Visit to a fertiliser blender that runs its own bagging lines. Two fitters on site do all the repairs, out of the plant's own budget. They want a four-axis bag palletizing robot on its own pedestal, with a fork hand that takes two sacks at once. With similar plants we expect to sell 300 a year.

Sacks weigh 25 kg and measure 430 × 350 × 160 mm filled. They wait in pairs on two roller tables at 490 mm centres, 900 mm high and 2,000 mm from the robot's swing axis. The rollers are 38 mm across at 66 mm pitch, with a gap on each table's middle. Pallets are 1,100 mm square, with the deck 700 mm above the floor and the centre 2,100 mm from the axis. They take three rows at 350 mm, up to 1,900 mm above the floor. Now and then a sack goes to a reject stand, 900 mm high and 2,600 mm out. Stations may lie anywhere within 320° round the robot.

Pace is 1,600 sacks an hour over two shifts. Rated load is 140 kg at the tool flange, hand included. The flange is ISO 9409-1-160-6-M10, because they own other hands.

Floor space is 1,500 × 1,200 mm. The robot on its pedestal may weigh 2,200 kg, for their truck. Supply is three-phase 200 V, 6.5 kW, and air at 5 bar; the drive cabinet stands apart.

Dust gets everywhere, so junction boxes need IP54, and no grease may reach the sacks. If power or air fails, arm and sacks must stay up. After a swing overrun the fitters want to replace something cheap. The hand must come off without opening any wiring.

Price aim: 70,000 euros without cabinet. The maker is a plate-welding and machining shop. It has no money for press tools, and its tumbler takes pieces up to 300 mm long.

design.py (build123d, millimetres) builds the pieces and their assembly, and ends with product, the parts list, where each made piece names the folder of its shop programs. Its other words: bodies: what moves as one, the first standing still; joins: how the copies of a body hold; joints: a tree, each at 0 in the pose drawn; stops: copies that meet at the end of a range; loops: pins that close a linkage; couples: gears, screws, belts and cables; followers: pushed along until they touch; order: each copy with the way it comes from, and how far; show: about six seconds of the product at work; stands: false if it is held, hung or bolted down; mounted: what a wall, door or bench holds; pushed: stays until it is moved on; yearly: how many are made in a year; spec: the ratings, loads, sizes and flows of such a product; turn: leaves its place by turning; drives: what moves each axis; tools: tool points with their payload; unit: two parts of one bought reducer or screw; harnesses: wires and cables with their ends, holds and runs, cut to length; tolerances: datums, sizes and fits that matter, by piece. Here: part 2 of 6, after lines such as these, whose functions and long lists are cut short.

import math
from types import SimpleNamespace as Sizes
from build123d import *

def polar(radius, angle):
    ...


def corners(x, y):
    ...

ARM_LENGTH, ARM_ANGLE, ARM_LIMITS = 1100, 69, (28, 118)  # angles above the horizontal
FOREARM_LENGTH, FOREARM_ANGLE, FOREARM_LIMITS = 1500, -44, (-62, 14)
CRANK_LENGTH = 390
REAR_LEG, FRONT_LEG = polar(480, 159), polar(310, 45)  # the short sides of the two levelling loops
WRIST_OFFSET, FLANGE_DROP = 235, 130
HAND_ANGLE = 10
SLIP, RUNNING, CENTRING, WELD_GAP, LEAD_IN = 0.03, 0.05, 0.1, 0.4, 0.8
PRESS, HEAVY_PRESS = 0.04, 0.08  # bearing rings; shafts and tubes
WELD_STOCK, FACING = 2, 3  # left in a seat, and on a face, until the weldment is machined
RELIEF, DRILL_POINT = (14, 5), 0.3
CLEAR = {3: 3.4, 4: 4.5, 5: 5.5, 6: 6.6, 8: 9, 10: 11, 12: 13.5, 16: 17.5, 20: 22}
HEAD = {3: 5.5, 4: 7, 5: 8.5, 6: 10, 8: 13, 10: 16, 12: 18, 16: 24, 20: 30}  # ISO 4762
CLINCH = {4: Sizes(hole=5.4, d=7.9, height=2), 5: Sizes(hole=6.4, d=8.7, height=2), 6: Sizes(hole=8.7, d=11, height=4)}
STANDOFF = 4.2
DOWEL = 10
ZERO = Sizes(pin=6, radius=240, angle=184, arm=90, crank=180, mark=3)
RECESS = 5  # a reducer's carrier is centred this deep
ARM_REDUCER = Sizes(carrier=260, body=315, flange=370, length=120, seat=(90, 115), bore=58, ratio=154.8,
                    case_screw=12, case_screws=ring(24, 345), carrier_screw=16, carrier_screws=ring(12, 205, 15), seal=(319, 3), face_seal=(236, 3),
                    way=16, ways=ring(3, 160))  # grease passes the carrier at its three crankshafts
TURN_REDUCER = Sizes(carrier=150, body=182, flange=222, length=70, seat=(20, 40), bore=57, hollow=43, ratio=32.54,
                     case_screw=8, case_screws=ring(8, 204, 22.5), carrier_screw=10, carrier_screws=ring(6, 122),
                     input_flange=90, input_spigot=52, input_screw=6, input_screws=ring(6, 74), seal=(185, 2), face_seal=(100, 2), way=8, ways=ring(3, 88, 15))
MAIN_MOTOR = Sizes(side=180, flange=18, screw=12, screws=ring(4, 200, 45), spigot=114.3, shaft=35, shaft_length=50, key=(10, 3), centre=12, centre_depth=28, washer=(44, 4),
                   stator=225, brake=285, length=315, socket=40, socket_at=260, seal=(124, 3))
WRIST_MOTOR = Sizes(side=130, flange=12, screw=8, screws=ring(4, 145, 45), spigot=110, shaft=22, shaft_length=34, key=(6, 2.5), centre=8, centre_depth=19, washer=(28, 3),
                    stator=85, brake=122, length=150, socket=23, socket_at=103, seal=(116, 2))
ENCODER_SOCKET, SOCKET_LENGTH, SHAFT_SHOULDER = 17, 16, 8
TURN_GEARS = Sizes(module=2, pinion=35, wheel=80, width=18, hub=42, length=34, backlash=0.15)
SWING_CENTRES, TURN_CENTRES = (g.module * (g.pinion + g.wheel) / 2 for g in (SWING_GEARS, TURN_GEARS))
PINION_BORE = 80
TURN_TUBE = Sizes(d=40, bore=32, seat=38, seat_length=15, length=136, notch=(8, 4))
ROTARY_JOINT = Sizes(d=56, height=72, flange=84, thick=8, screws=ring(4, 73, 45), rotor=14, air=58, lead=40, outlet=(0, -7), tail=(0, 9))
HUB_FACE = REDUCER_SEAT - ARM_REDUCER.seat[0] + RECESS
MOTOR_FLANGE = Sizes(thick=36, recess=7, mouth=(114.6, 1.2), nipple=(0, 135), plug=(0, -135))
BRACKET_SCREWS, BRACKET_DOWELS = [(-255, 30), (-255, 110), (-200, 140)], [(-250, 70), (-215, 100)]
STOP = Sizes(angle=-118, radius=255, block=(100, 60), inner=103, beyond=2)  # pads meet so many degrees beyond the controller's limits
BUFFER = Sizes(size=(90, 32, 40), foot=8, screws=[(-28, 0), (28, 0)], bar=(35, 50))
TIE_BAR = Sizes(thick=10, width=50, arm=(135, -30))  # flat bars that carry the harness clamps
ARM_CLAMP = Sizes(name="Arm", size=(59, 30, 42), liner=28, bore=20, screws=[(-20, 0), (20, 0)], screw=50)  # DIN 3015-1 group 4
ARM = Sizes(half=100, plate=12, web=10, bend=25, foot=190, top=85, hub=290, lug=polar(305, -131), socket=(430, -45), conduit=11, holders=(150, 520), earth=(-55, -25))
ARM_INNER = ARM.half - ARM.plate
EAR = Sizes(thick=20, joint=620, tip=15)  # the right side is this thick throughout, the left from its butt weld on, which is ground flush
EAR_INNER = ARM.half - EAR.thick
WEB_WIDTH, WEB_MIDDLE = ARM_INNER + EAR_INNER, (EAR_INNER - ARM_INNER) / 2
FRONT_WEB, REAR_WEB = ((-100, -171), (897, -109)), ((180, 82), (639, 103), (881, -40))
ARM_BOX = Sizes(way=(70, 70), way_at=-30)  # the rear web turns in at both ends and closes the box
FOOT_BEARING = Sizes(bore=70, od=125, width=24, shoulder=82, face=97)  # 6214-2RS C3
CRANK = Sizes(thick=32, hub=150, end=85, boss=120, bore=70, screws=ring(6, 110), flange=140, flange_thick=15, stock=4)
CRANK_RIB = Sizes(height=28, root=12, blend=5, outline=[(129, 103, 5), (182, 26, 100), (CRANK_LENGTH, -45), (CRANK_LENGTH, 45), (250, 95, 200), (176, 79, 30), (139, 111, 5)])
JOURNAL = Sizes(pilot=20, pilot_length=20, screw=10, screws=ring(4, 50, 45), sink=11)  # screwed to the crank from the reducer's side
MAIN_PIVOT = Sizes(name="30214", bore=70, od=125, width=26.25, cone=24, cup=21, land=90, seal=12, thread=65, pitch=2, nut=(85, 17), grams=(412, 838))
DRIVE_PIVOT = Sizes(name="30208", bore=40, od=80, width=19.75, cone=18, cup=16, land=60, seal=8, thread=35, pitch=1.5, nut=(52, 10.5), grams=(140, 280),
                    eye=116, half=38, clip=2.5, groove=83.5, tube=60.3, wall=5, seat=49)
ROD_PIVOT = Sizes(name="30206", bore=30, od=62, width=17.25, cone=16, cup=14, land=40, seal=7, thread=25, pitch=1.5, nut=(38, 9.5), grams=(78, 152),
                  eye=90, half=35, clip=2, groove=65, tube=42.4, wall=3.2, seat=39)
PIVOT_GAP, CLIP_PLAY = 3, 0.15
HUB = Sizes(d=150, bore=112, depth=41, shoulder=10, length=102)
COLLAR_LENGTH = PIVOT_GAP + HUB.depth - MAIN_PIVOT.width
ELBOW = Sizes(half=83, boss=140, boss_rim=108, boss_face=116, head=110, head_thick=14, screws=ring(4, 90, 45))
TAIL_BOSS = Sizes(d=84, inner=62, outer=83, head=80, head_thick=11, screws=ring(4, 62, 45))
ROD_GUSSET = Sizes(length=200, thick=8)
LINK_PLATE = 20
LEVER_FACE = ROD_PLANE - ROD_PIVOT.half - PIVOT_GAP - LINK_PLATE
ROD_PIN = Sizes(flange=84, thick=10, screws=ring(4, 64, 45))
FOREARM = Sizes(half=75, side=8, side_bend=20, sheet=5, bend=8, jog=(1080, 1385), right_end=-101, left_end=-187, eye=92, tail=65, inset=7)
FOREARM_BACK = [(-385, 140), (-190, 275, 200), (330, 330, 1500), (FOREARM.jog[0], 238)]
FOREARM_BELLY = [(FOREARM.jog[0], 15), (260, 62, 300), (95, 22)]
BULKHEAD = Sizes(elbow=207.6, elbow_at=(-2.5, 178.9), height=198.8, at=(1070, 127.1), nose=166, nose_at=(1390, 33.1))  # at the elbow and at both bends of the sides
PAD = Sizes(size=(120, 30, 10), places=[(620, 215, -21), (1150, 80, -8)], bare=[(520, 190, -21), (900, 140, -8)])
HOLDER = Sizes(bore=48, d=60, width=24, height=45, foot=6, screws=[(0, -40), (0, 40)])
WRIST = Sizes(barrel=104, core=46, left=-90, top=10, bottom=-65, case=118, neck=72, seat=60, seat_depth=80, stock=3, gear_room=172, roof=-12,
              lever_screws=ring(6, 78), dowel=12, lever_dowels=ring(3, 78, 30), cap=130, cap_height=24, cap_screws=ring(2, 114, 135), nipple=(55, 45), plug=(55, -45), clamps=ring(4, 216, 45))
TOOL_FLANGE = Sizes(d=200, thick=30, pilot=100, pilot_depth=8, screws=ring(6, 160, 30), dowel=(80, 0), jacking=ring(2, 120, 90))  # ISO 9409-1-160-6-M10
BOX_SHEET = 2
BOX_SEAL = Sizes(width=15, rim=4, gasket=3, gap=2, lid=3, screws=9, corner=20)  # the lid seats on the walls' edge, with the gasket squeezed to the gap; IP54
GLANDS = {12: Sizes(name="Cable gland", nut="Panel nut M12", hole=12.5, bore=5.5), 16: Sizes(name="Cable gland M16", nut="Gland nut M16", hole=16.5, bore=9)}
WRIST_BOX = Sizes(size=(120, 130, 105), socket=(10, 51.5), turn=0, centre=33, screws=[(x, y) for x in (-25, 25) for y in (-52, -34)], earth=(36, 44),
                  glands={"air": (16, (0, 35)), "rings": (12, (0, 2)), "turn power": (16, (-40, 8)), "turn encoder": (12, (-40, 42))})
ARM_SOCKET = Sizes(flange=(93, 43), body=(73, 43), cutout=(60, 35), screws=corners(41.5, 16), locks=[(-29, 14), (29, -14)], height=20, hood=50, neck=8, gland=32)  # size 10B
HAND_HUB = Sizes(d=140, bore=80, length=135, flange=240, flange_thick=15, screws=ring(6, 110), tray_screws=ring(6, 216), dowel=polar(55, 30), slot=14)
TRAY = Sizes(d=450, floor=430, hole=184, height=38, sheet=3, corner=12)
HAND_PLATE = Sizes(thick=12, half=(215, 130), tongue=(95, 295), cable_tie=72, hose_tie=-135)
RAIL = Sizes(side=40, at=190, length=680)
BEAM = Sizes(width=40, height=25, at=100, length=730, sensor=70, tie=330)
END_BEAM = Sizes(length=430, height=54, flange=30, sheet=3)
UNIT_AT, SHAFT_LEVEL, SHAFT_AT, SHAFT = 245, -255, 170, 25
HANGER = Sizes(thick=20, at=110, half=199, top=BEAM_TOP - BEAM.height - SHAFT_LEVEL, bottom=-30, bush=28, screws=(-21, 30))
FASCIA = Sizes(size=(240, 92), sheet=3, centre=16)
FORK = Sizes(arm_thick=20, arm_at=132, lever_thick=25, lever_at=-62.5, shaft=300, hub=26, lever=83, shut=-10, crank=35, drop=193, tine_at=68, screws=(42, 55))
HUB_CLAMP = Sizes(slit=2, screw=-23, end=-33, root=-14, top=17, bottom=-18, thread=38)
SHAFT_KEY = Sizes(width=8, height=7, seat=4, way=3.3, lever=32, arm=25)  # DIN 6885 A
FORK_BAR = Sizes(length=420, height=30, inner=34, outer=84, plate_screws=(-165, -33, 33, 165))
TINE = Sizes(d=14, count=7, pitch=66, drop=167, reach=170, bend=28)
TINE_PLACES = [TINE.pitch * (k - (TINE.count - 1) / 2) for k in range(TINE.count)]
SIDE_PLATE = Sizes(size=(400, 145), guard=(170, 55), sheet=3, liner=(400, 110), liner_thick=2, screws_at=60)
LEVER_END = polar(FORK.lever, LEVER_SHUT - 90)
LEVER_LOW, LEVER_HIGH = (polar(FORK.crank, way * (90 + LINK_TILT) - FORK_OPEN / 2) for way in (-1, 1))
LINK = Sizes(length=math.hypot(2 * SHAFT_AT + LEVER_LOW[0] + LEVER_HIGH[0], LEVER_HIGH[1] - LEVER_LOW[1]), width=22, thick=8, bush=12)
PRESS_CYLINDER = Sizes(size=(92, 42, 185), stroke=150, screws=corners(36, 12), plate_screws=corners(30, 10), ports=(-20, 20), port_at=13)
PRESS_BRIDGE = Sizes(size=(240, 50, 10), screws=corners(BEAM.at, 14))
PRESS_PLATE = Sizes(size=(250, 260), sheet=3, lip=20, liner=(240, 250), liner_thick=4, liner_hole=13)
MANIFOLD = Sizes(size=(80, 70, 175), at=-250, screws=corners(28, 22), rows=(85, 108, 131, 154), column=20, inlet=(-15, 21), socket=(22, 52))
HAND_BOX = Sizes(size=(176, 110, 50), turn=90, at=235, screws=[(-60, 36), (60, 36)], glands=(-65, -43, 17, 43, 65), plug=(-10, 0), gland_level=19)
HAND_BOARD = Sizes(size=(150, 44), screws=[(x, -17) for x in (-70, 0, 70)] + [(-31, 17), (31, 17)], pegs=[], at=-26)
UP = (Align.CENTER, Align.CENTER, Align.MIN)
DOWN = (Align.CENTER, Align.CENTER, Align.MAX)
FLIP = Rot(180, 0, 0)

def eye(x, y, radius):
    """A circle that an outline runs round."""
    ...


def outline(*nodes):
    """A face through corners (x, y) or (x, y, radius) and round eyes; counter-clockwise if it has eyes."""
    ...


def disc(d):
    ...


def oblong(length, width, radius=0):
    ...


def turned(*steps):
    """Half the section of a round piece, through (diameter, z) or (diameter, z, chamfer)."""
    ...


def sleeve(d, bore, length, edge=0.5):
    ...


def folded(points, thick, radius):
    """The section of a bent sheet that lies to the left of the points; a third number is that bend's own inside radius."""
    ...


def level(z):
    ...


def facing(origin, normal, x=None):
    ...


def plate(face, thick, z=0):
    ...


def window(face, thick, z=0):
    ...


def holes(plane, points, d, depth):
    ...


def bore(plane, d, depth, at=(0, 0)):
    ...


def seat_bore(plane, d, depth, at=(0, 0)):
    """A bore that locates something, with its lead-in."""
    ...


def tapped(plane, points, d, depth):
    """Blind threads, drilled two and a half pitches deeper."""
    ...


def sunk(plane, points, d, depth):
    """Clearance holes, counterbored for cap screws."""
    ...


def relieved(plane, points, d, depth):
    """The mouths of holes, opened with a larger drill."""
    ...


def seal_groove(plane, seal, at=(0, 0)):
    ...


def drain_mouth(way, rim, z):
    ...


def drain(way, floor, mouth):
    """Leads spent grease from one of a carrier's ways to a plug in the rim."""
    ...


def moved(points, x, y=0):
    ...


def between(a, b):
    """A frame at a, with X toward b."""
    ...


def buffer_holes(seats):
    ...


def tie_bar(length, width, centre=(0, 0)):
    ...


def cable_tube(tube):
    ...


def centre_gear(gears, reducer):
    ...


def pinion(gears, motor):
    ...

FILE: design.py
def make_motor_flange():
    top = level(MOTOR_FLANGE.thick)
    with BuildPart() as flange:
        plate(disc(ARM_REDUCER.flange), MOTOR_FLANGE.thick)
        seat_bore(Plane(FLIP), ARM_REDUCER.body, MOTOR_FLANGE.recess)
        bore(top, MAIN_MOTOR.spigot, MOTOR_FLANGE.thick)
        seat_bore(top, *MOTOR_FLANGE.mouth)
        seal_groove(top, MAIN_MOTOR.seal)
        holes(top, ARM_REDUCER.case_screws, CLEAR[ARM_REDUCER.case_screw], MOTOR_FLANGE.thick)
        tapped(top, MAIN_MOTOR.screws, MAIN_MOTOR.screw, 20)
        holes(top, [MOTOR_FLANGE.nipple, MOTOR_FLANGE.plug], 8, MOTOR_FLANGE.thick)
    return flange.part


def pin_seat(at):
    bore(level(LINK_PLATE), ROD_PIVOT.land, LINK_PLATE, at)
    holes(level(LINK_PLATE), moved(ROD_PIN.screws, *at), 8, LINK_PLATE)


def make_levelling_bracket():
    with BuildPart() as bracket:
        plate(outline(eye(*REAR_LEG, 52), (-275, -5, 25), (-215, 5, 25), (-160, 170, 25)), LINK_PLATE)
        pin_seat(REAR_LEG)
        holes(level(LINK_PLATE), BRACKET_SCREWS, CLEAR[16], LINK_PLATE)
        holes(level(LINK_PLATE), BRACKET_DOWELS, DOWEL, LINK_PLATE)
    return bracket.part


# ================================================================ Lower arm and crank

def arm_outline():
    return outline(eye(0, 0, 155), (*polar(170, -139), 20), (*ARM.lug, 15), (0, -ARM.foot - 2, 300), (985, -128, 100), eye(ARM_LENGTH, 0, ARM.top), (960, 142, 100), (130, 104, 180))


def arm_stretch(start, end):
    return Pos((start + end) / 2, 0) * oblong(end - start, 4 * ARM.foot)


def arm_ear(start):
    """Its end is a cradle for the elbow's boss."""
    plate(arm_outline() & arm_stretch(start, ARM_LENGTH - EAR.tip), EAR.thick)
    bore(level(EAR.thick), 2 * ARM.top + WELD_GAP, EAR.thick, (ARM_LENGTH, 0))


def make_arm_right_side():
    with BuildPart() as side:
        arm_ear(-ARM_LENGTH)
        bore(level(EAR.thick), HUB.d, EAR.thick)
    return side.part


ARM_OUTLET = Pos(ARM.socket) * Rot(0, 0, ARM.conduit)


def make_arm_left_side():
    with BuildPart() as side:
        plate(arm_outline() - arm_stretch(EAR.joint, 2 * ARM_LENGTH), ARM.plate)
        bore(level(ARM.plate), HUB.d + WELD_GAP, ARM.plate)
        window(ARM_OUTLET * oblong(ARM_SOCKET.cutout[0] + 1, ARM_SOCKET.cutout[1] + 1, 2), ARM.plate)
        holes(ARM_OUTLET * Pos(0, 0, ARM.plate), ARM_SOCKET.screws, 4, ARM.plate)
        holes(ARM_OUTLET * Pos(0, 0, ARM.plate), moved(HOLDER.screws, ARM.holders[0]), 6, ARM.plate)
    return side.part


def make_arm_left_ear():
    with BuildPart() as ear:
        arm_ear(EAR.joint)
        holes(ARM_OUTLET * Pos(0, 0, EAR.thick), moved(HOLDER.screws, ARM.holders[1]), 6, EAR.thick)
    return ear.part


def ear_notch(frame):
    """Narrows a web beside the left ear, from the frame on along its X."""
    with Locations(frame), Locations((0, 0, -ARM.half)):
        Box(ARM_LENGTH, ARM_LENGTH, 2 * EAR.thick, align=(Align.MIN, Align.CENTER, Align.CENTER), mode=Mode.SUBTRACT)


def to_ears(web):
    return math.dist(*web[:2]) * (EAR.joint - 1 - web[0][0]) / (web[1][0] - web[0][0])


def make_arm_front_web():
    with BuildPart() as front:
        with Locations((0, WEB_MIDDLE)):
            Box(round(math.dist(*FRONT_WEB)), WEB_WIDTH, ARM.web, align=(Align.MIN, Align.CENTER, Align.MIN))
        ear_notch(Pos(to_ears(FRONT_WEB), 0) * Rot(-90, 0, 0))
    return front.part


def make_buffer_bar():
    with BuildPart() as bar:  # takes an elbow pad's load to the side plates
        Box(2 * EAR_INNER, *BUFFER.bar, align=DOWN)
        buffer_holes([Plane.XY])
    return bar.part


def on_front_web(x):
    (x0, y0), (x1, y1) = FRONT_WEB
    return y0 + (y1 - y0) * (x - x0) / (x1 - x0)


def make_arm_rear_web():
    foot, top = REAR_WEB[0][0], REAR_WEB[-1][0]
    with BuildPart() as rear:
        plate(folded([(foot, on_front_web(foot)), *REAR_WEB, (top, on_front_web(top + ARM.web))], ARM.web, ARM.bend), WEB_WIDTH, -ARM_INNER)
        extrude(Plane.YZ.offset(foot) * Pos(ARM_BOX.way_at, 0) * oblong(*ARM_BOX.way, 25), -ARM.web, mode=Mode.SUBTRACT)  # for the harness
        ear_notch(between(*REAR_WEB[:2]) * Pos(to_ears(REAR_WEB), 0))
    return rear.part


def horns(limits):
    """For each end of a link's range: a frame in the link with X toward the stop block as they meet, and the side of it on which the link's horn lies."""
    return [(Rot(0, 0, STOP.angle - limit + side * STOP.beyond), side) for limit, side in zip(limits, (1, -1))]


ARM_HORNS, CRANK_HORNS = horns(ARM_LIMITS), horns([180 + limit for limit in FOREARM_LIMITS])
HORN_SEAT = STOP.block[1] / 2 + BUFFER.size[2]


def horn(frame, side, stock=0):
    """The corners of a horn, counter-clockwise."""
    nodes = [(190, 10, 20), (196, HORN_SEAT - stock, 12), (303, HORN_SEAT - stock, 2), (285, 118, 15), (195, 150, 60)]
    return [(*tuple((frame * Pos(x, side * y)).position)[:2], radius) for x, y, radius in nodes[::side]]


def horn_seats(link, z):
    return [frame * Location(facing((STOP.radius, side * HORN_SEAT, z), (0, -side, 0), (1, 0, 0))) for frame, side in link]


ARM_SEATS, CRANK_SEATS = horn_seats(ARM_HORNS, HUB_FACE - ARM.half - BUFFER.size[1] / 2), horn_seats(CRANK_HORNS, BUFFER.size[1] / 2)


HUB_DRAIN, CRANK_DRAIN = drain_mouth(ARM_REDUCER.ways[0], ARM.hub / 2, 18), drain_mouth(ARM_REDUCER.ways[2], CRANK.hub - 1, 18)


def arm_hub_outline():
    return outline(*horn(*ARM_HORNS[0]), eye(0, 0, ARM.hub / 2), *horn(*ARM_HORNS[1]), eye(0, 0, ARM.hub / 2))


def make_arm_hub():
    thick = HUB_FACE - ARM.half
    with BuildPart() as hub:
        plate(arm_hub_outline(), thick)
        buffer_holes(ARM_SEATS)
        bore(level(thick), ZERO.pin, thick, polar(ZERO.radius, ZERO.angle - ZERO.arm))
        seat_bore(level(thick), ARM_REDUCER.carrier, RECESS)
        holes(level(thick), ARM_REDUCER.carrier_screws, ARM_REDUCER.carrier_screw, thick)
        drain(ARM_REDUCER.ways[0], thick - RECESS, HUB_DRAIN)
    return hub.part


def make_foot_ring():
    """The bearing's outer ring slides in it, so that the two reducers alone set the width."""
    with BuildPart() as seat:
        revolve(sleeve(HUB.d, FOOT_BEARING.od + SLIP, 32, 1), Axis.Z)  # G7
    return seat.part


def make_arm_tie_bar():
    with BuildPart() as bar:
        tie_bar(WEB_WIDTH, TIE_BAR.width, (WEB_MIDDLE, (ARM_CLAMP.size[1] - TIE_BAR.width) / 2))
        holes(Plane.XY, ARM_CLAMP.screws, 6, TIE_BAR.thick)
        bore(Plane.XY, 5, TIE_BAR.thick, ARM.earth)
    return bar.part


def boss_section(d):
    inner, rim, outer = (z - ARM.half for z in (ELBOW.half + PIVOT_GAP, ELBOW.boss_rim, ELBOW.boss_face))
    return turned((d, inner, 1), (2 * ARM.top, inner, 1), (2 * ARM.top, rim, 2), (ELBOW.boss, rim), (ELBOW.boss, outer, 2), (d, outer, 1))


def make_elbow_boss():
    with BuildPart() as boss:
        revolve(boss_section(MAIN_PIVOT.bore), Axis.Z)
        tapped(level(ELBOW.boss_face - ARM.half), ELBOW.screws, 6, 11)
    return boss.part


def make_sleeve_boss():
    with BuildPart() as boss:
        revolve(boss_section(MAIN_PIVOT.land), Axis.Z)
    return boss.part


CRANK_BOSS = HUB_FACE - DRIVE_PIVOT.half - PIVOT_GAP
PAD_CUTS = [[tuple((frame * Pos(STOP.radius + x, side * (HORN_SEAT - 10))).position)[:2] for x in (66, -46)] for frame, side in CRANK_HORNS]  # the pads' seats on the crank


def crank_casting():
    """The crank as cast, with its draft and stock; the reducer's side lies on z = 0."""
    hub = eye(0, 0, CRANK.hub)
    shape = outline(hub, eye(CRANK_LENGTH, 0, CRANK.end), *horn(*CRANK_HORNS[1], FACING)[2:], hub, *horn(*CRANK_HORNS[0], FACING))
    with BuildPart() as casting:
        extrude(Pos(0, 0, -CRANK.stock) * shape, CRANK.stock + CRANK.thick, taper=2)
        extrude(Pos(0, 0, CRANK.thick) * outline(*CRANK_RIB.outline), CRANK_RIB.height, taper=2)
        fillet(casting.faces().filter_by(Plane.XY).sort_by(Axis.Z)[1].inner_wires()[0].edges(), CRANK_RIB.root)
        boss, top = CRANK.boss / 2, CRANK_BOSS + CRANK.stock
        revolve(Pos(CRANK_LENGTH, 0) * (Plane.XZ * outline((0, 0), (boss + 16, 0), (boss + 16, CRANK.thick), (boss + 2, CRANK.thick, 10), (boss, top), (0, top))), Axis((CRANK_LENGTH, 0, 0), (0, 0, 1)))
        on_rib = casting.edges().filter_by_position(Axis.Z, CRANK.thick + 1, CRANK.thick + CRANK_RIB.height + 1)
        fillet([e for e in on_rib if all(boss / 3 < CRANK_LENGTH - (e @ t).X < boss + 10 for t in (0, 0.5, 1))], CRANK_RIB.blend)
        with Locations((CRANK_LENGTH, 0, -CRANK.stock)):
            Cone(CRANK.bore / 2 - CRANK.stock - 2, CRANK.bore / 2 - CRANK.stock + 1, top + CRANK.stock, align=UP, mode=Mode.SUBTRACT)
    return casting.part


def make_crank():
    pin, under = (CRANK_LENGTH, 0), Plane(FLIP)
    with BuildPart() as crank:
        add(crank_casting())
        Cylinder(2 * CRANK_LENGTH, CRANK_BOSS, align=UP, mode=Mode.INTERSECT)
        seat_bore(under, ARM_REDUCER.carrier, RECESS)
        bore(under, JOURNAL.pilot, CRANK.thick)
        holes(under, JOURNAL.screws, CLEAR[JOURNAL.screw], CRANK.thick)
        holes(under, JOURNAL.screws, HEAD[JOURNAL.screw] + 2, RECESS + JOURNAL.sink)
        bore(level(CRANK.thick), FOOT_BEARING.shoulder + 8, 2)
        holes(under, ARM_REDUCER.carrier_screws, ARM_REDUCER.carrier_screw, CRANK.thick)
        drain(ARM_REDUCER.ways[2], RECESS, CRANK_DRAIN)
        seat_bore(under, CRANK.bore, CRANK_BOSS, pin)
        tapped(under, moved(CRANK.screws, *pin), 10, 20)
        for ends in PAD_CUTS:
            window(outline(*[eye(*at, 10) for at in ends]), CRANK.thick)
        buffer_holes(CRANK_SEATS)
        bore(level(CRANK.thick), ZERO.pin, CRANK.thick, polar(ZERO.radius, ZERO.angle - ZERO.crank))
    return crank.part


JOURNAL_SHOULDER = HUB_FACE - CRANK.thick + 2 - FOOT_BEARING.face


def make_crank_journal():
    pilot, seat, end = JOURNAL.pilot - SLIP, FOOT_BEARING.bore, JOURNAL_SHOULDER + FOOT_BEARING.width
    with BuildPart() as journal:
        revolve(turned((0, -JOURNAL.pilot_length), (pilot, -JOURNAL.pilot_length, 1), (pilot, 0), (FOOT_BEARING.shoulder, 0), (FOOT_BEARING.shoulder, JOURNAL_SHOULDER),
                       (seat, JOURNAL_SHOULDER), (seat, end), (67, end), (67, end + 2.65), (seat, end + 2.65), (seat, end + 7, 1), (0, end + 7)), Axis.Z)  # groove, DIN 471
        tapped(Plane(FLIP), JOURNAL.screws, JOURNAL.screw, 18)
    return journal.part


# ================================================================ Pivots and rods

def nut_end(pivot, back):
    """The end of a shaft from its journal on: relief and thread for the lock nut that bears on a cone at back."""
    shoulder, root, end = back - 1.5, pivot.thread - 1.5 * pivot.pitch, back + pivot.nut[1] + 2
    relief = shoulder + 2 * pivot.pitch
    return (pivot.bore - SLIP, shoulder, 0.5), (root, shoulder), (root, relief), (pivot.thread, relief), (pivot.thread, end, pivot.pitch), (0, end)


def cone_back(pivot):
    return pivot.clip / 2 + pivot.width


def flanged_pin(pivot, flange, thick, shank, length):
    """A pin that is screwed to the far side of a link and carries a rod's eye beyond it."""
    middle, land = length + PIVOT_GAP + pivot.half, pivot.land - SLIP
    step = [(shank - SLIP, length, 1), (land, length)] if shank > pivot.land else []
    revolve(turned((0, -thick), (flange, -thick, 1), (flange, 0, 0.5), (shank - SLIP, 0), *step, (land, middle - cone_back(pivot), 1),
                   (pivot.bore - SLIP, middle - cone_back(pivot)), *nut_end(pivot, middle + cone_back(pivot))), Axis.Z)


def make_rod_pin():
    with BuildPart() as pin:
        flanged_pin(ROD_PIVOT, ROD_PIN.flange, ROD_PIN.thick, ROD_PIVOT.land, LINK_PLATE)
        holes(Plane.XY, ROD_PIN.screws, CLEAR[8], ROD_PIN.thick)
    return pin.part


def make_crank_pin():
    with BuildPart() as pin:
        flanged_pin(DRIVE_PIVOT, CRANK.flange, CRANK.flange_thick, CRANK.bore, CRANK_BOSS)
        holes(Plane.XY, CRANK.screws, CLEAR[10], CRANK.flange_thick)
    return pin.part


TAIL_STACK = 2 * TAIL_BOSS.outer + PIVOT_GAP


def make_tail_pin():
    t = TAIL_BOSS
    with BuildPart() as pin:
        revolve(turned((0, -t.head_thick), (t.head, -t.head_thick, 1), (t.head, 0, 0.5), (DRIVE_PIVOT.bore - SLIP, 0), *nut_end(DRIVE_PIVOT, TAIL_STACK)), Axis.Z)
        sunk(Pos(0, 0, -t.head_thick) * FLIP, t.screws, 6, t.head_thick)
    return pin.part


HUB_STACK = COLLAR_LENGTH + 2 * MAIN_PIVOT.width + HUB.shoulder


def make_elbow_shaft():
    with BuildPart() as shaft:
        revolve(turned((0, -ELBOW.head_thick), (ELBOW.head, -ELBOW.head_thick, 1.5), (ELBOW.head, 0, 0.5), (MAIN_PIVOT.bore - SLIP, 0), *nut_end(MAIN_PIVOT, 2 * ELBOW.boss_face + HUB_STACK)), Axis.Z)
        sunk(Pos(0, 0, -ELBOW.head_thick) * FLIP, ELBOW.screws, 6, ELBOW.head_thick)
    return shaft.part


def make_wrist_shaft():
    end = 2 - WRIST.seat_depth
    with BuildPart() as shaft:
        revolve(turned((0, end), (WRIST.seat + HEAVY_PRESS, end, 1), (WRIST.seat + HEAVY_PRESS, 0), (MAIN_PIVOT.land, 0, 0.5), (MAIN_PIVOT.land, COLLAR_LENGTH, 1),
                       (MAIN_PIVOT.bore - SLIP, COLLAR_LENGTH), *nut_end(MAIN_PIVOT, HUB_STACK)), Axis.Z)
        tapped(Pos(0, 0, end) * FLIP, [(0, 0)], 16, 34)
    return shaft.part


def spacer(d, inside, length, edge=0.5):
    with BuildPart() as tube:
        revolve(sleeve(d, inside, length, edge), Axis.Z)
    return tube.part


def make_seal_collar():
    return spacer(MAIN_PIVOT.land, MAIN_PIVOT.bore + 0.1, COLLAR_LENGTH, 1)


def make_elbow_sleeve():
    """Slides in the arm's right boss, so that the welded arm's width doesn't load the bearings."""
    return spacer(MAIN_PIVOT.land - RUNNING, MAIN_PIVOT.bore + SLIP, 2 * COLLAR_LENGTH + ELBOW.boss_face - ELBOW.half - PIVOT_GAP, 1)


# The spacers between cones are matched to their bearings at assembly to set the preload; made here at nominal length
CONE_SET_BACK = MAIN_PIVOT.width - MAIN_PIVOT.cone


def make_elbow_spacer():
    return spacer(82, MAIN_PIVOT.bore + 0.2, 2 * (ELBOW.half - HUB.depth + CONE_SET_BACK))


def make_hub_spacer():
    return spacer(82, MAIN_PIVOT.bore + 0.2, HUB.shoulder + 2 * CONE_SET_BACK)


def make_tail_collar():
    return spacer(DRIVE_PIVOT.land, DRIVE_PIVOT.bore + 0.1, TAIL_BOSS.inner - cone_back(DRIVE_PIVOT), 1)


def make_tail_sleeve():
    """Slides in the tail's right boss: the nut clamps the cones and their spacer to the left boss, whatever the welded fork's width."""
    return spacer(DRIVE_PIVOT.land - RUNNING, DRIVE_PIVOT.bore + SLIP, TAIL_BOSS.outer + PIVOT_GAP - cone_back(DRIVE_PIVOT), 1)


def cone_gap(pivot):
    return 2 * (cone_back(pivot) - pivot.cone)


def make_drive_rod_spacer():
    return spacer(49, DRIVE_PIVOT.bore + 0.2, cone_gap(DRIVE_PIVOT))


def make_levelling_rod_spacer():
    return spacer(38, ROD_PIVOT.bore + 0.2, cone_gap(ROD_PIVOT))


def make_tail_boss():
    length = TAIL_BOSS.outer - TAIL_BOSS.inner
    with BuildPart() as boss:
        revolve(sleeve(TAIL_BOSS.d, DRIVE_PIVOT.bore, length, 1), Axis.Z)
        tapped(level(length), TAIL_BOSS.screws, 6, 13)
    return boss.part


def make_tail_sleeve_boss():
    return spacer(TAIL_BOSS.d, DRIVE_PIVOT.land, TAIL_BOSS.outer - TAIL_BOSS.inner, 1)


def bearing_tube(length, shoulder):
    seat = MAIN_PIVOT.od - PRESS  # P7
    with BuildPart() as tube:
        revolve(turned((seat, 0, 1), (HUB.d, 0, 1.5), (HUB.d, length, 1.5), (seat, length, 1), (seat, HUB.depth + shoulder),
                       (HUB.bore, HUB.depth + shoulder), (HUB.bore, HUB.depth), (seat, HUB.depth)), Axis.Z)
    return tube.part


def make_elbow_tube():
    return bearing_tube(2 * ELBOW.half, 2 * (ELBOW.half - HUB.depth))


def make_pivot_hub():
    return bearing_tube(HUB.length, HUB.shoulder)


def rod_eye(pivot):
    half, clip, seat = pivot.half, (pivot.clip + CLIP_PLAY) / 2, pivot.od - PRESS
    with BuildPart() as end:
        revolve(turned((seat, -half, 1), (pivot.eye, -half, 2), (pivot.eye, half, 2), (seat, half, 1),
                       (seat, clip), (pivot.groove, clip), (pivot.groove, -clip), (seat, -clip)), Axis.Z)  # groove, DIN 472
        bore(Plane.YZ.offset(pivot.eye / 2), pivot.tube + WELD_GAP, pivot.eye / 2 - pivot.seat)
    return end.part


def make_drive_rod_eye():
    return rod_eye(DRIVE_PIVOT)


def make_levelling_rod_eye():
    return rod_eye(ROD_PIVOT)


def rod_tube(pivot, centres):
    length = centres - 2 * pivot.seat
    with BuildPart() as tube:
        plate(disc(pivot.tube), length)
        window(disc(pivot.tube - 2 * pivot.wall), length)
        bore(Plane.YZ.offset(pivot.tube / 2), 3.5, pivot.tube / 2, (0, 80))  # vent
    return tube.part


def rod_gusset(pivot):
    """Flares a rod's lower end out to its eye; about the eye's centre."""
    rim, low, high = pivot.eye / 2 + CENTRING, pivot.tube / 2 + CENTRING, pivot.eye / 2 - 6
    on_rim = lambda y: (math.sqrt(rim**2 - y**2), y)
    with BuildPart() as gusset:
        with BuildSketch():
            with BuildLine():
                Polyline(on_rim(low + 6), (rim + 4, low), (ROD_GUSSET.length, low), (ROD_GUSSET.length, low + 5), (on_rim(high)[0], high + 3), on_rim(high))
                RadiusArc(on_rim(high), on_rim(low + 6), rim)
            make_face()
        extrude(amount=ROD_GUSSET.thick / 2, both=True)
    return gusset.part


def make_drive_rod_gusset():
    return rod_gusset(DRIVE_PIVOT)


def make_levelling_rod_gusset():
    return rod_gusset(ROD_PIVOT)


def make_drive_rod():
    return rod_tube(DRIVE_PIVOT, ARM_LENGTH)


def make_lower_levelling_rod():
    return rod_tube(ROD_PIVOT, ARM_LENGTH)


def make_upper_levelling_rod():
    return rod_tube(ROD_PIVOT, FOREARM_LENGTH)


def make_bell_crank():
    with BuildPart() as crank:
        plate(outline(eye(0, 0, 110), eye(*FRONT_LEG, 52), eye(*REAR_LEG, 52)), LINK_PLATE)
        window(outline((-330, 160, 12), (-130, 75, 25), (0, 130, 120), (80, 110, 20), (150, 190, 15)), LINK_PLATE)
        bore(level(LINK_PLATE), HUB.d + WELD_GAP, LINK_PLATE)
        pin_seat(FRONT_LEG)
        pin_seat(REAR_LEG)
    return crank.part


# ================================================================ Forearm

def forearm_side(start, end):
    """A side plate whose left face steps from Z = start to Z = end."""
    tail, tip = -CRANK_LENGTH - 100, FOREARM_LENGTH + 100
    with BuildPart() as blank:
        plate(outline(eye(-CRANK_LENGTH, 0, FOREARM.tail), (-210, -35, 150), eye(0, 0, FOREARM.eye), (*FOREARM_BELLY[2], 20), FOREARM_BELLY[1], (*FOREARM_BELLY[0], 600),
                      eye(FOREARM_LENGTH, 0, FOREARM.eye), (*FOREARM_BACK[3], 400), *FOREARM_BACK[2:0:-1], (*FOREARM_BACK[0], 60)), 600, -300)
        holes(level(300), [(0, 0), (FOREARM_LENGTH, 0)], HUB.d + WELD_GAP, 600)
        bore(level(300), TAIL_BOSS.d + WELD_GAP, 600, (-CRANK_LENGTH, 0))
        extrude(Plane.XZ * folded([(tail, start), (FOREARM.jog[0], start), (FOREARM.jog[1], end), (tip, end)], FOREARM.side, FOREARM.side_bend), 400, both=True, mode=Mode.INTERSECT)
    with BuildPart() as side:
        for face in blank.faces().filter_by(lambda f: f.normal_at().Z < -0.5):
            thicken(face, -FOREARM.side)
    return side.part


def make_forearm_left_side():
    return forearm_side(-FOREARM.half, FOREARM.left_end)


def make_forearm_right_side():
    return forearm_side(FOREARM.half - FOREARM.side, FOREARM.right_end - FOREARM.side)


FOREARM_INNER = FOREARM.half - FOREARM.side
BACK_LINE = [(-370, 141)] + [(p[0], p[1] - FOREARM.inset, *p[2:]) for p in FOREARM_BACK[1:]]
BELLY_LINE = [polar(HUB.d / 2 + 0.1, 17)] + [(p[0], p[1] + FOREARM.inset, *p[2:]) for p in FOREARM_BELLY[1::-1]]
NOSE_TOP = (BACK_LINE[-1], moved([polar(HUB.d / 2 + FOREARM.sheet + 0.1, 72)], FOREARM_LENGTH)[0])
NOSE_BOTTOM = (BELLY_LINE[-1], moved([polar(HUB.d / 2 + FOREARM.sheet + 0.1, -105)], FOREARM_LENGTH)[0])


def forearm_strip(line):
    with BuildPart() as strip:
        plate(folded(line, FOREARM.sheet, FOREARM.bend), 2 * FOREARM_INNER, -FOREARM_INNER)
    return strip.part


def short_of_jog(line):
    """The line, ended where the side plates begin to bend."""
    a, b = Vector(line[-2][:2]), Vector(line[-1][:2])
    return line[:-1] + [tuple(b - (b - a).normalized() * 3)[:2]]


def make_forearm_back():
    return forearm_strip(short_of_jog(BACK_LINE)[::-1])


def make_forearm_belly():
    return forearm_strip(short_of_jog(BELLY_LINE))


def nose_plate(ends, lead, margin):
    """The flat plate between the side plates where they step across; X from the first bend, Y across."""
    length = math.dist(*ends)
    step = (FOREARM.jog[1] - FOREARM.jog[0]) * length / (ends[1][0] - ends[0][0])
    left, right = FOREARM.left_end + FOREARM.side, FOREARM.right_end - FOREARM.side
    with BuildPart() as nose:
        plate(outline((-lead, 2 - FOREARM_INNER), (margin[0] + step, left), (length, left), (length, right), (step - margin[1], right), (-lead, FOREARM_INNER - 0.3)), FOREARM.sheet)
    return nose.part


def make_nose_top():
    return nose_plate(NOSE_TOP, 2, (3, 0))


def make_nose_bottom():
    return nose_plate(NOSE_BOTTOM, 3, (1.2, 1.5))


def forearm_bulkhead(height, width):
    with BuildPart() as bulkhead:
        plate(oblong(height, width, 3), FOREARM.sheet)
        bore(level(FOREARM.sheet), 25, FOREARM.sheet)
    return bulkhead.part


def make_elbow_bulkhead():
    return forearm_bulkhead(BULKHEAD.elbow, 2 * FOREARM_INNER)


def make_forearm_bulkhead():
    return forearm_bulkhead(BULKHEAD.height, 2 * FOREARM_INNER)


def make_nose_bulkhead():
    return forearm_bulkhead(BULKHEAD.nose, FOREARM.right_end - FOREARM.left_end - 2 * FOREARM.side)


# Where the elbow's pads meet the forearm, folded and opened, with Z into the forearm
ELBOW_STRIKES = [frame * Location(facing((0, 0, 0), (0, 1, 0), (0, 0, 1))) for frame in (between(*BELLY_LINE[:2]) * Pos(110, 0), Pos(-230, -30))]


def make_strike_bar():
    with BuildPart() as bar:  # backs the belly, and spans the tail, where the elbow's pads meet them
        Box(2 * FOREARM_INNER, *BUFFER.bar, align=UP)
    return bar.part


def make_holder_pad():
    with BuildPart() as pad:
        plate(oblong(PAD.size[1], PAD.size[0], 6), PAD.size[2])
        holes(level(PAD.size[2]), HOLDER.screws, 6, PAD.size[2])
    return pad.part


# ================================================================ Wrist

def wrist_level(y, x=WRIST_OFFSET):
    """A level plane of the wrist that looks up, about the tool's axis."""
    return facing((x, y, 0), (0, 1, 0), (1, 0, 0))


WRIST_FRONT = WRIST_OFFSET + WRIST.case

BOX_SEAT = facing((WRIST_FRONT, WRIST_BOX.centre, 0), (1, 0, 0), (0, 0, -1))


def cast_pocket(plane, mouth, depth):
    with BuildPart() as sand:
        extrude(mouth, depth, taper=2.5)
        fillet(sand.edges().group_by(Axis.Z)[-1], 4)
    return plane * sand.part


def wrist_casting():
    """The wrist housing as cast, parted at the pivot's level, with its draft and stock."""
    def plan(y):
        lean = abs(y) * math.tan(math.radians(2))
        neck, nose, pad = WRIST.neck - lean, WRIST.case + 2 * WRIST.stock - lean, 42 - lean
        side = [(10 - WRIST_OFFSET + lean, neck), (-100 + lean / 2, neck, 20), (-52 + lean / 2, WRIST.case + 2 - lean, 90), (52 - lean / 2, WRIST.case + 2 - lean, 90), (nose, pad + 8, 10)]
        return wrist_level(y) * outline(*[(p[0], -p[1], *p[2:]) for p in side], *side[::-1])

    left, right, radius = WRIST.left - WRIST.stock, LEVER_FACE + WRIST.stock, WRIST.barrel / 2
    top, bottom = WRIST.top + WRIST.stock, WRIST.bottom - WRIST.stock
    pockets = [cast_pocket(wrist_level(top, WRIST_OFFSET - TURN_CENTRES).reverse(), disc(PINION_BORE - 2 * WRIST.stock), top),
               cast_pocket(wrist_level(bottom, 58), oblong(28, 100, 10), 48), cast_pocket(wrist_level(bottom, 88), oblong(64, 84, 10), 22)]  # even the walls
    with BuildPart() as casting:
        loft([plan(WRIST.bottom - WRIST.stock), plan(0), plan(WRIST.top + WRIST.stock)], ruled=True)
        revolve(Plane.XZ * outline((0, left - 2), (radius, left), (radius, right), (0, right + 2)), Axis.Z)
        room = WRIST.gear_room / 2 - WRIST.stock
        revolve(Pos(WRIST_OFFSET, 0) * outline((0, WRIST.bottom - WRIST.stock), (room + 1, WRIST.bottom - WRIST.stock), (room - 2, WRIST.roof - WRIST.stock, 8), (0, WRIST.roof - WRIST.stock)),
                Axis((WRIST_OFFSET, 0, 0), (0, 1, 0)), mode=Mode.SUBTRACT)
        for pocket in pockets:
            add(pocket, mode=Mode.SUBTRACT)
    return casting.part


def make_wrist_housing():
    top, under, motor = wrist_level(WRIST.top), Location(wrist_level(WRIST.bottom)) * FLIP, (-TURN_CENTRES, 0)
    left, right = Pos(0, 0, WRIST.left) * FLIP, level(LEVER_FACE)
    pocket = TURN_REDUCER.length - TURN_REDUCER.seat[1] + 2
    with BuildPart() as housing:
        add(wrist_casting())
        extrude(outline((-60, WRIST.bottom), (WRIST_FRONT, WRIST.bottom), (WRIST_FRONT, WRIST.top), (53, WRIST.top), (53, 60), (-60, 60)), 2 * WRIST.case, both=True, mode=Mode.INTERSECT)
        for end in (Plane(left), right):
            bore(end.offset(10), WRIST.barrel + 10, 10)
        bore(right, WRIST.core, LEVER_FACE - WRIST.left)
        seat_bore(left, WRIST.seat, WRIST.seat_depth)
        tapped(right, WRIST.lever_screws, 10, 24)
        holes(right, WRIST.lever_dowels, WRIST.dowel, 23)
        seat_bore(under, TURN_REDUCER.body, pocket)
        bore(under, WRIST.gear_room, WRIST.roof - WRIST.bottom)
        tapped(under, TURN_REDUCER.case_screws, TURN_REDUCER.case_screw, 19)
        bore(top, TURN_TUBE.d + 6, 30)
        seat_bore(top, ROD_PIVOT.od, 8)  # shaft seal 40 x 62 x 7
        seat_bore(top, WRIST_MOTOR.spigot, 5, motor)
        seal_groove(top, WRIST_MOTOR.seal, motor)
        tapped(top, ROTARY_JOINT.screws, 4, 10)
        bore(top, PINION_BORE, SHAFT_SHOULDER + TURN_GEARS.length + 3, motor)
        tapped(top, moved(WRIST_MOTOR.screws, *motor), WRIST_MOTOR.screw, 15)
        holes(top, [WRIST.nipple, WRIST.plug], 8, WRIST.top - WRIST.roof)
        tapped(BOX_SEAT, WRIST_BOX.screws, 6, 13)
        bore(BOX_SEAT, ZERO.mark, ZERO.mark, (0, WRIST.bottom + 6 - WRIST_BOX.centre))
        holes(top, WRIST.clamps, CLEAR[6], WRIST.top - WRIST.bottom)  # clamping holes
        for face in (top, under):
            relieved(face, WRIST.clamps, *RELIEF)
    return housing.part


def make_wrist_lever():
    top = level(LINK_PLATE)
    with BuildPart() as lever:
        plate(outline(eye(0, 0, WRIST.cap / 2 + 3), (150, 90, 200), eye(*FRONT_LEG, 48), (90, 150, 200)), LINK_PLATE)
        pin_seat(FRONT_LEG)
        bore(top, CLEAR[16], LINK_PLATE)
        holes(top, WRIST.lever_screws, CLEAR[10], LINK_PLATE)
        holes(top, WRIST.lever_dowels, WRIST.dowel, LINK_PLATE)
        tapped(top, WRIST.cap_screws, 4, 10)
    return lever.part


def make_wrist_cap():
    with BuildPart() as cap:
        revolve(turned((0, WRIST.cap_height - 5), (98, WRIST.cap_height - 5), (98, 0, 0.5), (WRIST.cap, 0, 0.5), (WRIST.cap, WRIST.cap_height, 2), (0, WRIST.cap_height)), Axis.Z)
        sunk(level(WRIST.cap_height), WRIST.cap_screws, 4, WRIST.cap_height)
    return cap.part


def make_turn_gear():
    return centre_gear(TURN_GEARS, TURN_REDUCER)


def make_turn_pinion():
    return pinion(TURN_GEARS, WRIST_MOTOR)


def make_turn_cable_tube():
    return cable_tube(TURN_TUBE)


FLANGE_DRAIN = drain_mouth(TURN_REDUCER.ways[1], TOOL_FLANGE.d / 2, 16)


def make_tool_flange():
    f, under = TOOL_FLANGE, Plane(FLIP)
    with BuildPart() as flange:
        revolve(turned((f.pilot, 0, 1), (f.d, 0, 1), (f.d, f.thick, 1), (TURN_REDUCER.carrier, f.thick, 1), (TURN_REDUCER.carrier, f.thick - RECESS),
                       (TURN_TUBE.seat, f.thick - RECESS, 0.3), (TURN_TUBE.seat, f.pilot_depth), (f.pilot, f.pilot_depth)), Axis.Z)
        sunk(under, TURN_REDUCER.carrier_screws, TURN_REDUCER.carrier_screw, f.thick)
        tapped(under, f.screws, 10, 17)
        bore(under, DOWEL, 14, f.dowel)
        holes(under, f.jacking, 8, f.thick)
        drain(TURN_REDUCER.ways[1], f.thick - RECESS, FLANGE_DRAIN)
        bore(facing((*polar(-f.d / 2, -HAND_ANGLE), f.thick - 5), (*polar(-1, -HAND_ANGLE), 0)), ZERO.mark, ZERO.mark)
    return flange.part


def box_section(box):
    """Across the bends, along them, and the depth."""
    length, width, depth = box.size
    return (width, length, depth) if box.turn else box.size


def box_channel(box):
    """The floor and two walls of a junction box; its ends and its rim are seal welded to them."""
    across, along, depth = box_section(box)
    section = folded([(-across / 2, depth), (-across / 2, 0), (across / 2, 0), (across / 2, depth)], BOX_SHEET, BOX_SHEET)
    extrude(Rot(0, 0, box.turn) * (Plane.XZ * section), along / 2 - BOX_SHEET, both=True)


def box_end(box):
    across, _, depth = box_section(box)
    with BuildPart() as wall:
        plate(outline((-across / 2, depth), (-across / 2, 0, 2 * BOX_SHEET), (across / 2, 0, 2 * BOX_SHEET), (across / 2, depth)), BOX_SHEET)
    return wall.part


def lid_size(box):
    return [side + 2 * BOX_SEAL.width for side in box.size[:2]]


def rim_window(box):
    return [side + 2 * CENTRING for side in box.size[:2]]


def lid_screws(box):
    x, y = (side / 2 + BOX_SEAL.screws for side in box.size[:2])
    return [*corners(x - BOX_SEAL.corner, y), (x, 0), (-x, 0), (0, y), (0, -y)]


def box_frame(box, thick, hole, corner=0):
    with BuildPart() as frame:
        plate(oblong(*lid_size(box), 6), thick)
        window(oblong(*rim_window(box), corner), thick)
        holes(level(thick), lid_screws(box), hole, thick)
    return frame.part


def box_lid(box):
    plate(oblong(*lid_size(box), 6), BOX_SEAL.lid)
    holes(level(BOX_SEAL.lid), lid_screws(box), CLEAR[4], BOX_SEAL.lid)


BOX_INLET = facing((WRIST_BOX.size[0] / 2, *WRIST_BOX.socket), (1, 0, 0), (0, 0, -1))


def make_wrist_box():
    with BuildPart() as box:
        box_channel(WRIST_BOX)
        holes(level(BOX_SHEET), WRIST_BOX.screws, CLEAR[6], BOX_SHEET)
        for thread, at in WRIST_BOX.glands.values():
            bore(level(BOX_SHEET), GLANDS[thread].hole, BOX_SHEET, at)
        extrude(BOX_INLET * oblong(ARM_SOCKET.cutout[0] + 1, ARM_SOCKET.cutout[1] + 1, 2), -BOX_SHEET, mode=Mode.SUBTRACT)
        holes(BOX_INLET, ARM_SOCKET.screws, CLINCH[4].hole, BOX_SHEET)
        bore(level(BOX_SHEET), CLINCH[5].hole, BOX_SHEET, WRIST_BOX.earth)
    return box.part


def make_wrist_box_end():
    return box_end(WRIST_BOX)


def make_wrist_box_rim():
    return box_frame(WRIST_BOX, BOX_SEAL.rim, 4)


def make_wrist_box_gasket():
    return box_frame(WRIST_BOX, BOX_SEAL.gasket, CLEAR[4], 0.5)


def make_wrist_box_lid():
    with BuildPart() as lid:
        box_lid(WRIST_BOX)
    return lid.part


# ================================================================ Hand

def make_hand_hub():
    h, pilot = HAND_HUB, TOOL_FLANGE.pilot - SLIP
    under, foot = Pos(0, 0, -h.flange_thick) * FLIP, Pos(0, 0, -h.length) * FLIP
    with BuildPart() as hub:
        revolve(turned((h.bore, -h.length, 2), (h.d, -h.length, 1), (h.d, -h.flange_thick), (h.flange, -h.flange_thick, 1), (h.flange, 0, 1), (pilot, 0), (pilot, 6, 1), (h.bore, 6, 1)), Axis.Z)
        holes(under, TOOL_FLANGE.screws, CLEAR[10], h.flange_thick)
        with BuildSketch(), Locations(TOOL_FLANGE.dowel):
            SlotOverall(h.slot, DOWEL + SLIP)  # radial: the pilot centres the hand, and the dowel only clocks it
        extrude(amount=-h.flange_thick, mode=Mode.SUBTRACT)
        holes(under, h.tray_screws, 5, h.flange_thick)
        tapped(foot, h.screws, 10, 24)
        bore(foot, 8, 14, h.dowel)
    return hub.part


TRAY_WALL = [(TRAY.hole / 2, 0), (TRAY.floor / 2, 0), (TRAY.d / 2, TRAY.height)]


def make_drip_tray():
    with BuildPart() as tray:  # keeps the wrist's grease off the sacks
        revolve(Plane.XZ * folded(TRAY_WALL[::-1], TRAY.sheet, TRAY.corner), Axis.Z)
        holes(Plane.XY, HAND_HUB.tray_screws, CLEAR[5], TRAY.sheet)
    return tray.part


HAND_BOX_SEAT = Pos(0, HAND_BOX.at, 0) * FLIP


def make_hand_plate():
    (x, y), (a, b), under = HAND_PLATE.half, HAND_PLATE.tongue, Plane(FLIP)
    half = [(x, -y, 10), (x, y, 10), (a, y, 30), (a, b, 10), (-a, b, 10), (-a, y, 30)]
    with BuildPart() as deck:
        plate(outline(*half, *[(-p[0], -p[1], p[2]) for p in half]), HAND_PLATE.thick)
        bore(under, HAND_HUB.bore, HAND_PLATE.thick)
        holes(under, HAND_HUB.screws + corners(RAIL.at, BEAM.at), CLEAR[10], HAND_PLATE.thick)
        bore(under, 8, HAND_PLATE.thick, HAND_HUB.dowel)
        holes(level(HAND_PLATE.thick), moved(MANIFOLD.screws, 0, MANIFOLD.at), CLEAR[6], HAND_PLATE.thick)
        holes(HAND_BOX_SEAT, HAND_BOX.screws, 6, HAND_PLATE.thick)
        holes(level(HAND_PLATE.thick), [(side, tie) for side in (-8, 8) for tie in (HAND_PLATE.cable_tie, HAND_PLATE.hose_tie)], CLEAR[6], HAND_PLATE.thick)  # for cable ties
    return deck.part


RAIL_FLANK = [(20, -20), (20, -4), (17, -4), (17, -9), (11, -9), (11, 9), (17, 9), (17, 4), (20, 4), (20, 20)]
RAIL_SECTION = RAIL_FLANK + [(-x, -y) for x, y in RAIL_FLANK]
RAIL_SCREWS = [(0, -10), (0, 10)]


def make_cross_rail():
    with BuildPart() as rail:
        plate(outline(*RAIL_SECTION), RAIL.length, -RAIL.length / 2)
        holes(Plane.XZ.offset(RAIL.side / 2), [(0, -BEAM.at), (0, BEAM.at)], CLEAR[10], RAIL.side)
        for end in (level(RAIL.length / 2), Pos(0, 0, -RAIL.length / 2) * FLIP):
            tapped(end, RAIL_SCREWS, 6, 16)
    return rail.part


def make_end_beam():
    half = END_BEAM.height / 2
    with BuildPart() as beam:
        extrude(Plane.YZ * folded([(-half, END_BEAM.flange), (-half, 0), (half, 0), (half, END_BEAM.flange)], END_BEAM.sheet, 3), END_BEAM.length / 2, both=True)
        holes(level(END_BEAM.sheet), moved(RAIL_SCREWS, -RAIL.at) + moved(RAIL_SCREWS, RAIL.at), CLEAR[6], END_BEAM.sheet)
    return beam.part


def make_long_beam():
    top, both = level(BEAM.height), lambda *xs: [(side * x, 0) for x in xs for side in (-1, 1)]
    with BuildPart() as beam:
        Box(BEAM.length, BEAM.width, BEAM.height, align=UP)
        holes(top, both(RAIL.at), 10, BEAM.height)
        holes(top, both(UNIT_AT - HANGER.at, UNIT_AT + HANGER.at), CLEAR[8], BEAM.height)
        tapped(top, both(*{UNIT_AT + y for _, y in PRESS_BRIDGE.screws}), 6, 14)
        holes(top, both(BEAM.sensor), 18.5, BEAM.height)
    return beam.part


def make_hanger():
    h = HANGER
    with BuildPart() as hanger:
        plate(outline((-h.half, h.bottom, 2), (-135, h.bottom, 15), (-115, 0, 15), (115, 0, 15), (135, h.bottom, 15), (h.half, h.bottom, 2), (h.half, h.top, 2), (-h.half, h.top, 2)), h.thick, -h.thick / 2)
        holes(level(h.thick / 2), [(-SHAFT_AT, 0), (SHAFT_AT, 0)], h.bush, h.thick)
        for side in (-1, 1):
            tapped(facing((side * BEAM.at, h.top, 0), (0, 1, 0)), [(0, 0)], 8, 19)
            for y in h.screws:
                tapped(facing((side * h.half, y, 0), (side, 0, 0)), [(0, 0)], 5, 12)
    return hanger.part


def make_fascia():
    with BuildPart() as fascia:
        plate(Pos(0, FASCIA.centre) * oblong(*FASCIA.size, 3), FASCIA.sheet)
        holes(level(FASCIA.sheet), [(x, y) for x in (-HANGER.at, HANGER.at) for y in HANGER.screws], CLEAR[5], FASCIA.sheet)
    return fascia.part


def shaft_blank():
    half = FORK.shaft / 2
    return turned((0, -half), (SHAFT - RUNNING, -half, 1), (SHAFT - RUNNING, half, 1), (0, half))


ARM_KEY_AT = FORK.arm_at + (SHAFT_KEY.arm - FORK.arm_thick) / 2
KEY_SEATS = [(FORK.lever_at, SHAFT_KEY.lever), (-ARM_KEY_AT, SHAFT_KEY.arm), (ARM_KEY_AT, SHAFT_KEY.arm)]


def key_outline(length):
    radius = SHAFT_KEY.width / 2
    return outline(eye(radius - length / 2, 0, radius), eye(length / 2 - radius, 0, radius))


def key_floor(z):
    return Location(facing((SHAFT / 2 - SHAFT_KEY.seat, 0, z), (1, 0, 0), (0, 0, 1)))


def make_fork_shaft():
    with BuildPart() as shaft:
        revolve(shaft_blank(), Axis.Z)
        for z, length in KEY_SEATS:
            extrude(key_floor(z) * key_outline(length), SHAFT_KEY.seat, mode=Mode.SUBTRACT)
    return shaft.part


CLAMP_SEAT = facing((HUB_CLAMP.screw, HUB_CLAMP.top, 0), (0, 1, 0))
CLAMP_LUG = [(HUB_CLAMP.root, HUB_CLAMP.top, 2), (HUB_CLAMP.end, HUB_CLAMP.top, 2)]


def clamp_hub(thick):
    c = HUB_CLAMP
    bore(level(thick / 2), SHAFT, thick)
    Box(SHAFT / 2 + SHAFT_KEY.way, SHAFT_KEY.width, thick, align=(Align.MIN, Align.CENTER, Align.CENTER), mode=Mode.SUBTRACT)
    tapped(CLAMP_SEAT, [(0, 0)], 8, c.thread)
    bore(CLAMP_SEAT, CLEAR[8], c.top)
    Box(-c.end, c.slit, thick, align=(Align.MAX, Align.CENTER, Align.CENTER), mode=Mode.SUBTRACT)


def swing_arm_blank():
    inner, outer, foot, c = FORK_BAR.inner, FORK_BAR.inner + 30, -FORK.drop, HUB_CLAMP
    with BuildPart() as blank:
        plate(outline(eye(0, 0, FORK.hub), (c.root + 2, FORK.hub, 5), *CLAMP_LUG, (c.end, c.bottom, 2), (c.root, c.bottom, 5), (inner, -95, 90), (inner, foot), (outer, foot), (outer, -80, 110)),
              FORK.arm_thick, -FORK.arm_thick / 2)
    return blank.part


def make_swing_arm():
    with BuildPart() as arm:
        add(swing_arm_blank())
        clamp_hub(FORK.arm_thick)
        tapped(Plane.XZ.offset(FORK.drop), [(x, 0) for x in FORK.screws], 6, 18)
    return arm.part


def fork_lever_blank():
    with BuildPart() as blank:
        plate(outline(eye(*LEVER_HIGH, 11), *CLAMP_LUG, (HUB_CLAMP.end, -40, 20), eye(*LEVER_END, 17), (3, -33, 15), eye(0, 0, FORK.hub)), FORK.lever_thick, -FORK.lever_thick / 2)
    return blank.part


def make_fork_lever():
    face = level(FORK.lever_thick / 2)
    with BuildPart() as lever:
        add(fork_lever_blank())
        clamp_hub(FORK.lever_thick)
        holes(face, [LEVER_LOW, LEVER_HIGH], 8, FORK.lever_thick)
        bore(face, 12, FORK.lever_thick, LEVER_END)
    return lever.part


def make_timing_link():
    with BuildPart() as link:  # keeps the two forks in step
        plate(outline(eye(0, 0, LINK.width / 2), eye(LINK.length, 0, LINK.width / 2)), LINK.thick)
        holes(level(LINK.thick), [(0, 0), (LINK.length, 0)], LINK.bush, LINK.thick)
    return link.part


def make_fork_bar():
    b, under = FORK_BAR, Plane.XZ.offset(FORK_BAR.height)
    with BuildPart() as bar:
        plate(outline((b.inner, -b.height), (b.outer, -b.height), (b.outer, 0), (b.inner, 0)), b.length, -b.length / 2)
        holes(under, [(FORK.tine_at, z) for z in TINE_PLACES], TINE.d + 0.2, b.height)
        holes(under, [(x, side * FORK.arm_at) for x in FORK.screws for side in (-1, 1)], CLEAR[6], b.height)
        holes(Plane.YZ.offset(b.outer), [(-b.height / 2, z) for z in TINE_PLACES], CLEAR[6], b.outer - FORK.tine_at)
        tapped(facing((b.inner, -b.height / 2, 0), (-1, 0, 0), (0, 0, 1)), [(z, 0) for z in b.plate_screws], 5, 12)
    return bar.part


def make_tine():
    with BuildPart() as tine:
        with BuildLine():
            FilletPolyline((0, 0), (0, -TINE.drop), (-TINE.reach, -TINE.drop), radius=TINE.bend)
        with BuildSketch(Plane.XZ):
            Circle(TINE.d / 2)
        sweep()
        chamfer(tine.faces().filter_by(GeomType.PLANE).edges(), 1.5)
        bore(Plane.YZ.offset(TINE.d), 6, 2 * TINE.d, (-FORK_BAR.height / 2, 0))  # its screw goes through it, and draws it to the wall of its hole
    return tine.part


def make_side_plate():
    (x, y), (width, rise) = (size / 2 for size in SIDE_PLATE.size), SIDE_PLATE.guard
    half = [(x, -y, 6), (x, y, 6), (width / 2, y, 6), (width / 2, y + rise, 10)]  # the tongue above the bar keeps a sack's loose top in
    with BuildPart() as side:
        plate(outline(*half, *[(-p[0], *p[1:]) for p in half[::-1]]), SIDE_PLATE.sheet)
        holes(level(SIDE_PLATE.sheet), [(x, SIDE_PLATE.screws_at) for x in FORK_BAR.plate_screws], CLEAR[5], SIDE_PLATE.sheet)
    return side.part


def make_side_liner():
    with BuildPart() as liner:
        plate(oblong(*SIDE_PLATE.liner, 6), SIDE_PLATE.liner_thick)
    return liner.part


def make_press_bridge():
    with BuildPart() as bridge:
        plate(oblong(*PRESS_BRIDGE.size[:2], 4), PRESS_BRIDGE.size[2])
        holes(level(PRESS_BRIDGE.size[2]), PRESS_BRIDGE.screws + PRESS_CYLINDER.screws, CLEAR[6], PRESS_BRIDGE.size[2])
    return bridge.part


def make_press_plate():
    half, lip = PRESS_PLATE.size[0] / 2, PRESS_PLATE.lip
    with BuildPart() as pad:
        extrude(Plane.XZ * folded([(-half - lip, -lip / 2), (-half, 0), (half, 0), (half + lip, -lip / 2)], PRESS_PLATE.sheet, 4), PRESS_PLATE.size[1] / 2, both=True)
        holes(level(PRESS_PLATE.sheet), PRESS_CYLINDER.plate_screws, CLEAR[6], PRESS_PLATE.sheet)
    return pad.part


def make_press_liner():
    with BuildPart() as liner:  # grips the sack, and stands above the plate's screw heads
        plate(oblong(*PRESS_PLATE.liner, 6), PRESS_PLATE.liner_thick)
        holes(level(PRESS_PLATE.liner_thick), PRESS_CYLINDER.plate_screws, PRESS_PLATE.liner_hole, PRESS_PLATE.liner_thick)
    return liner.part


GLAND_SEATS = [facing((x, HAND_BOX.size[1] / 2, HAND_BOX.gland_level), (0, 1, 0)) for x in HAND_BOX.glands]


def make_hand_box():
    with BuildPart() as box:
        box_channel(HAND_BOX)
        holes(level(BOX_SHEET), HAND_BOX.screws, CLEAR[6], BOX_SHEET)
        holes(level(BOX_SHEET), moved(HAND_BOARD.screws, 0, HAND_BOARD.at), STANDOFF, BOX_SHEET)
        for seat in GLAND_SEATS:
            bore(seat, GLANDS[12].hole, BOX_SHEET)
    return box.part


def make_hand_box_end():
    return box_end(HAND_BOX)


def make_hand_box_rim():
    return box_frame(HAND_BOX, BOX_SEAL.rim, 4)


def make_hand_box_gasket():
    return box_frame(HAND_BOX, BOX_SEAL.gasket, CLEAR[4], 0.5)
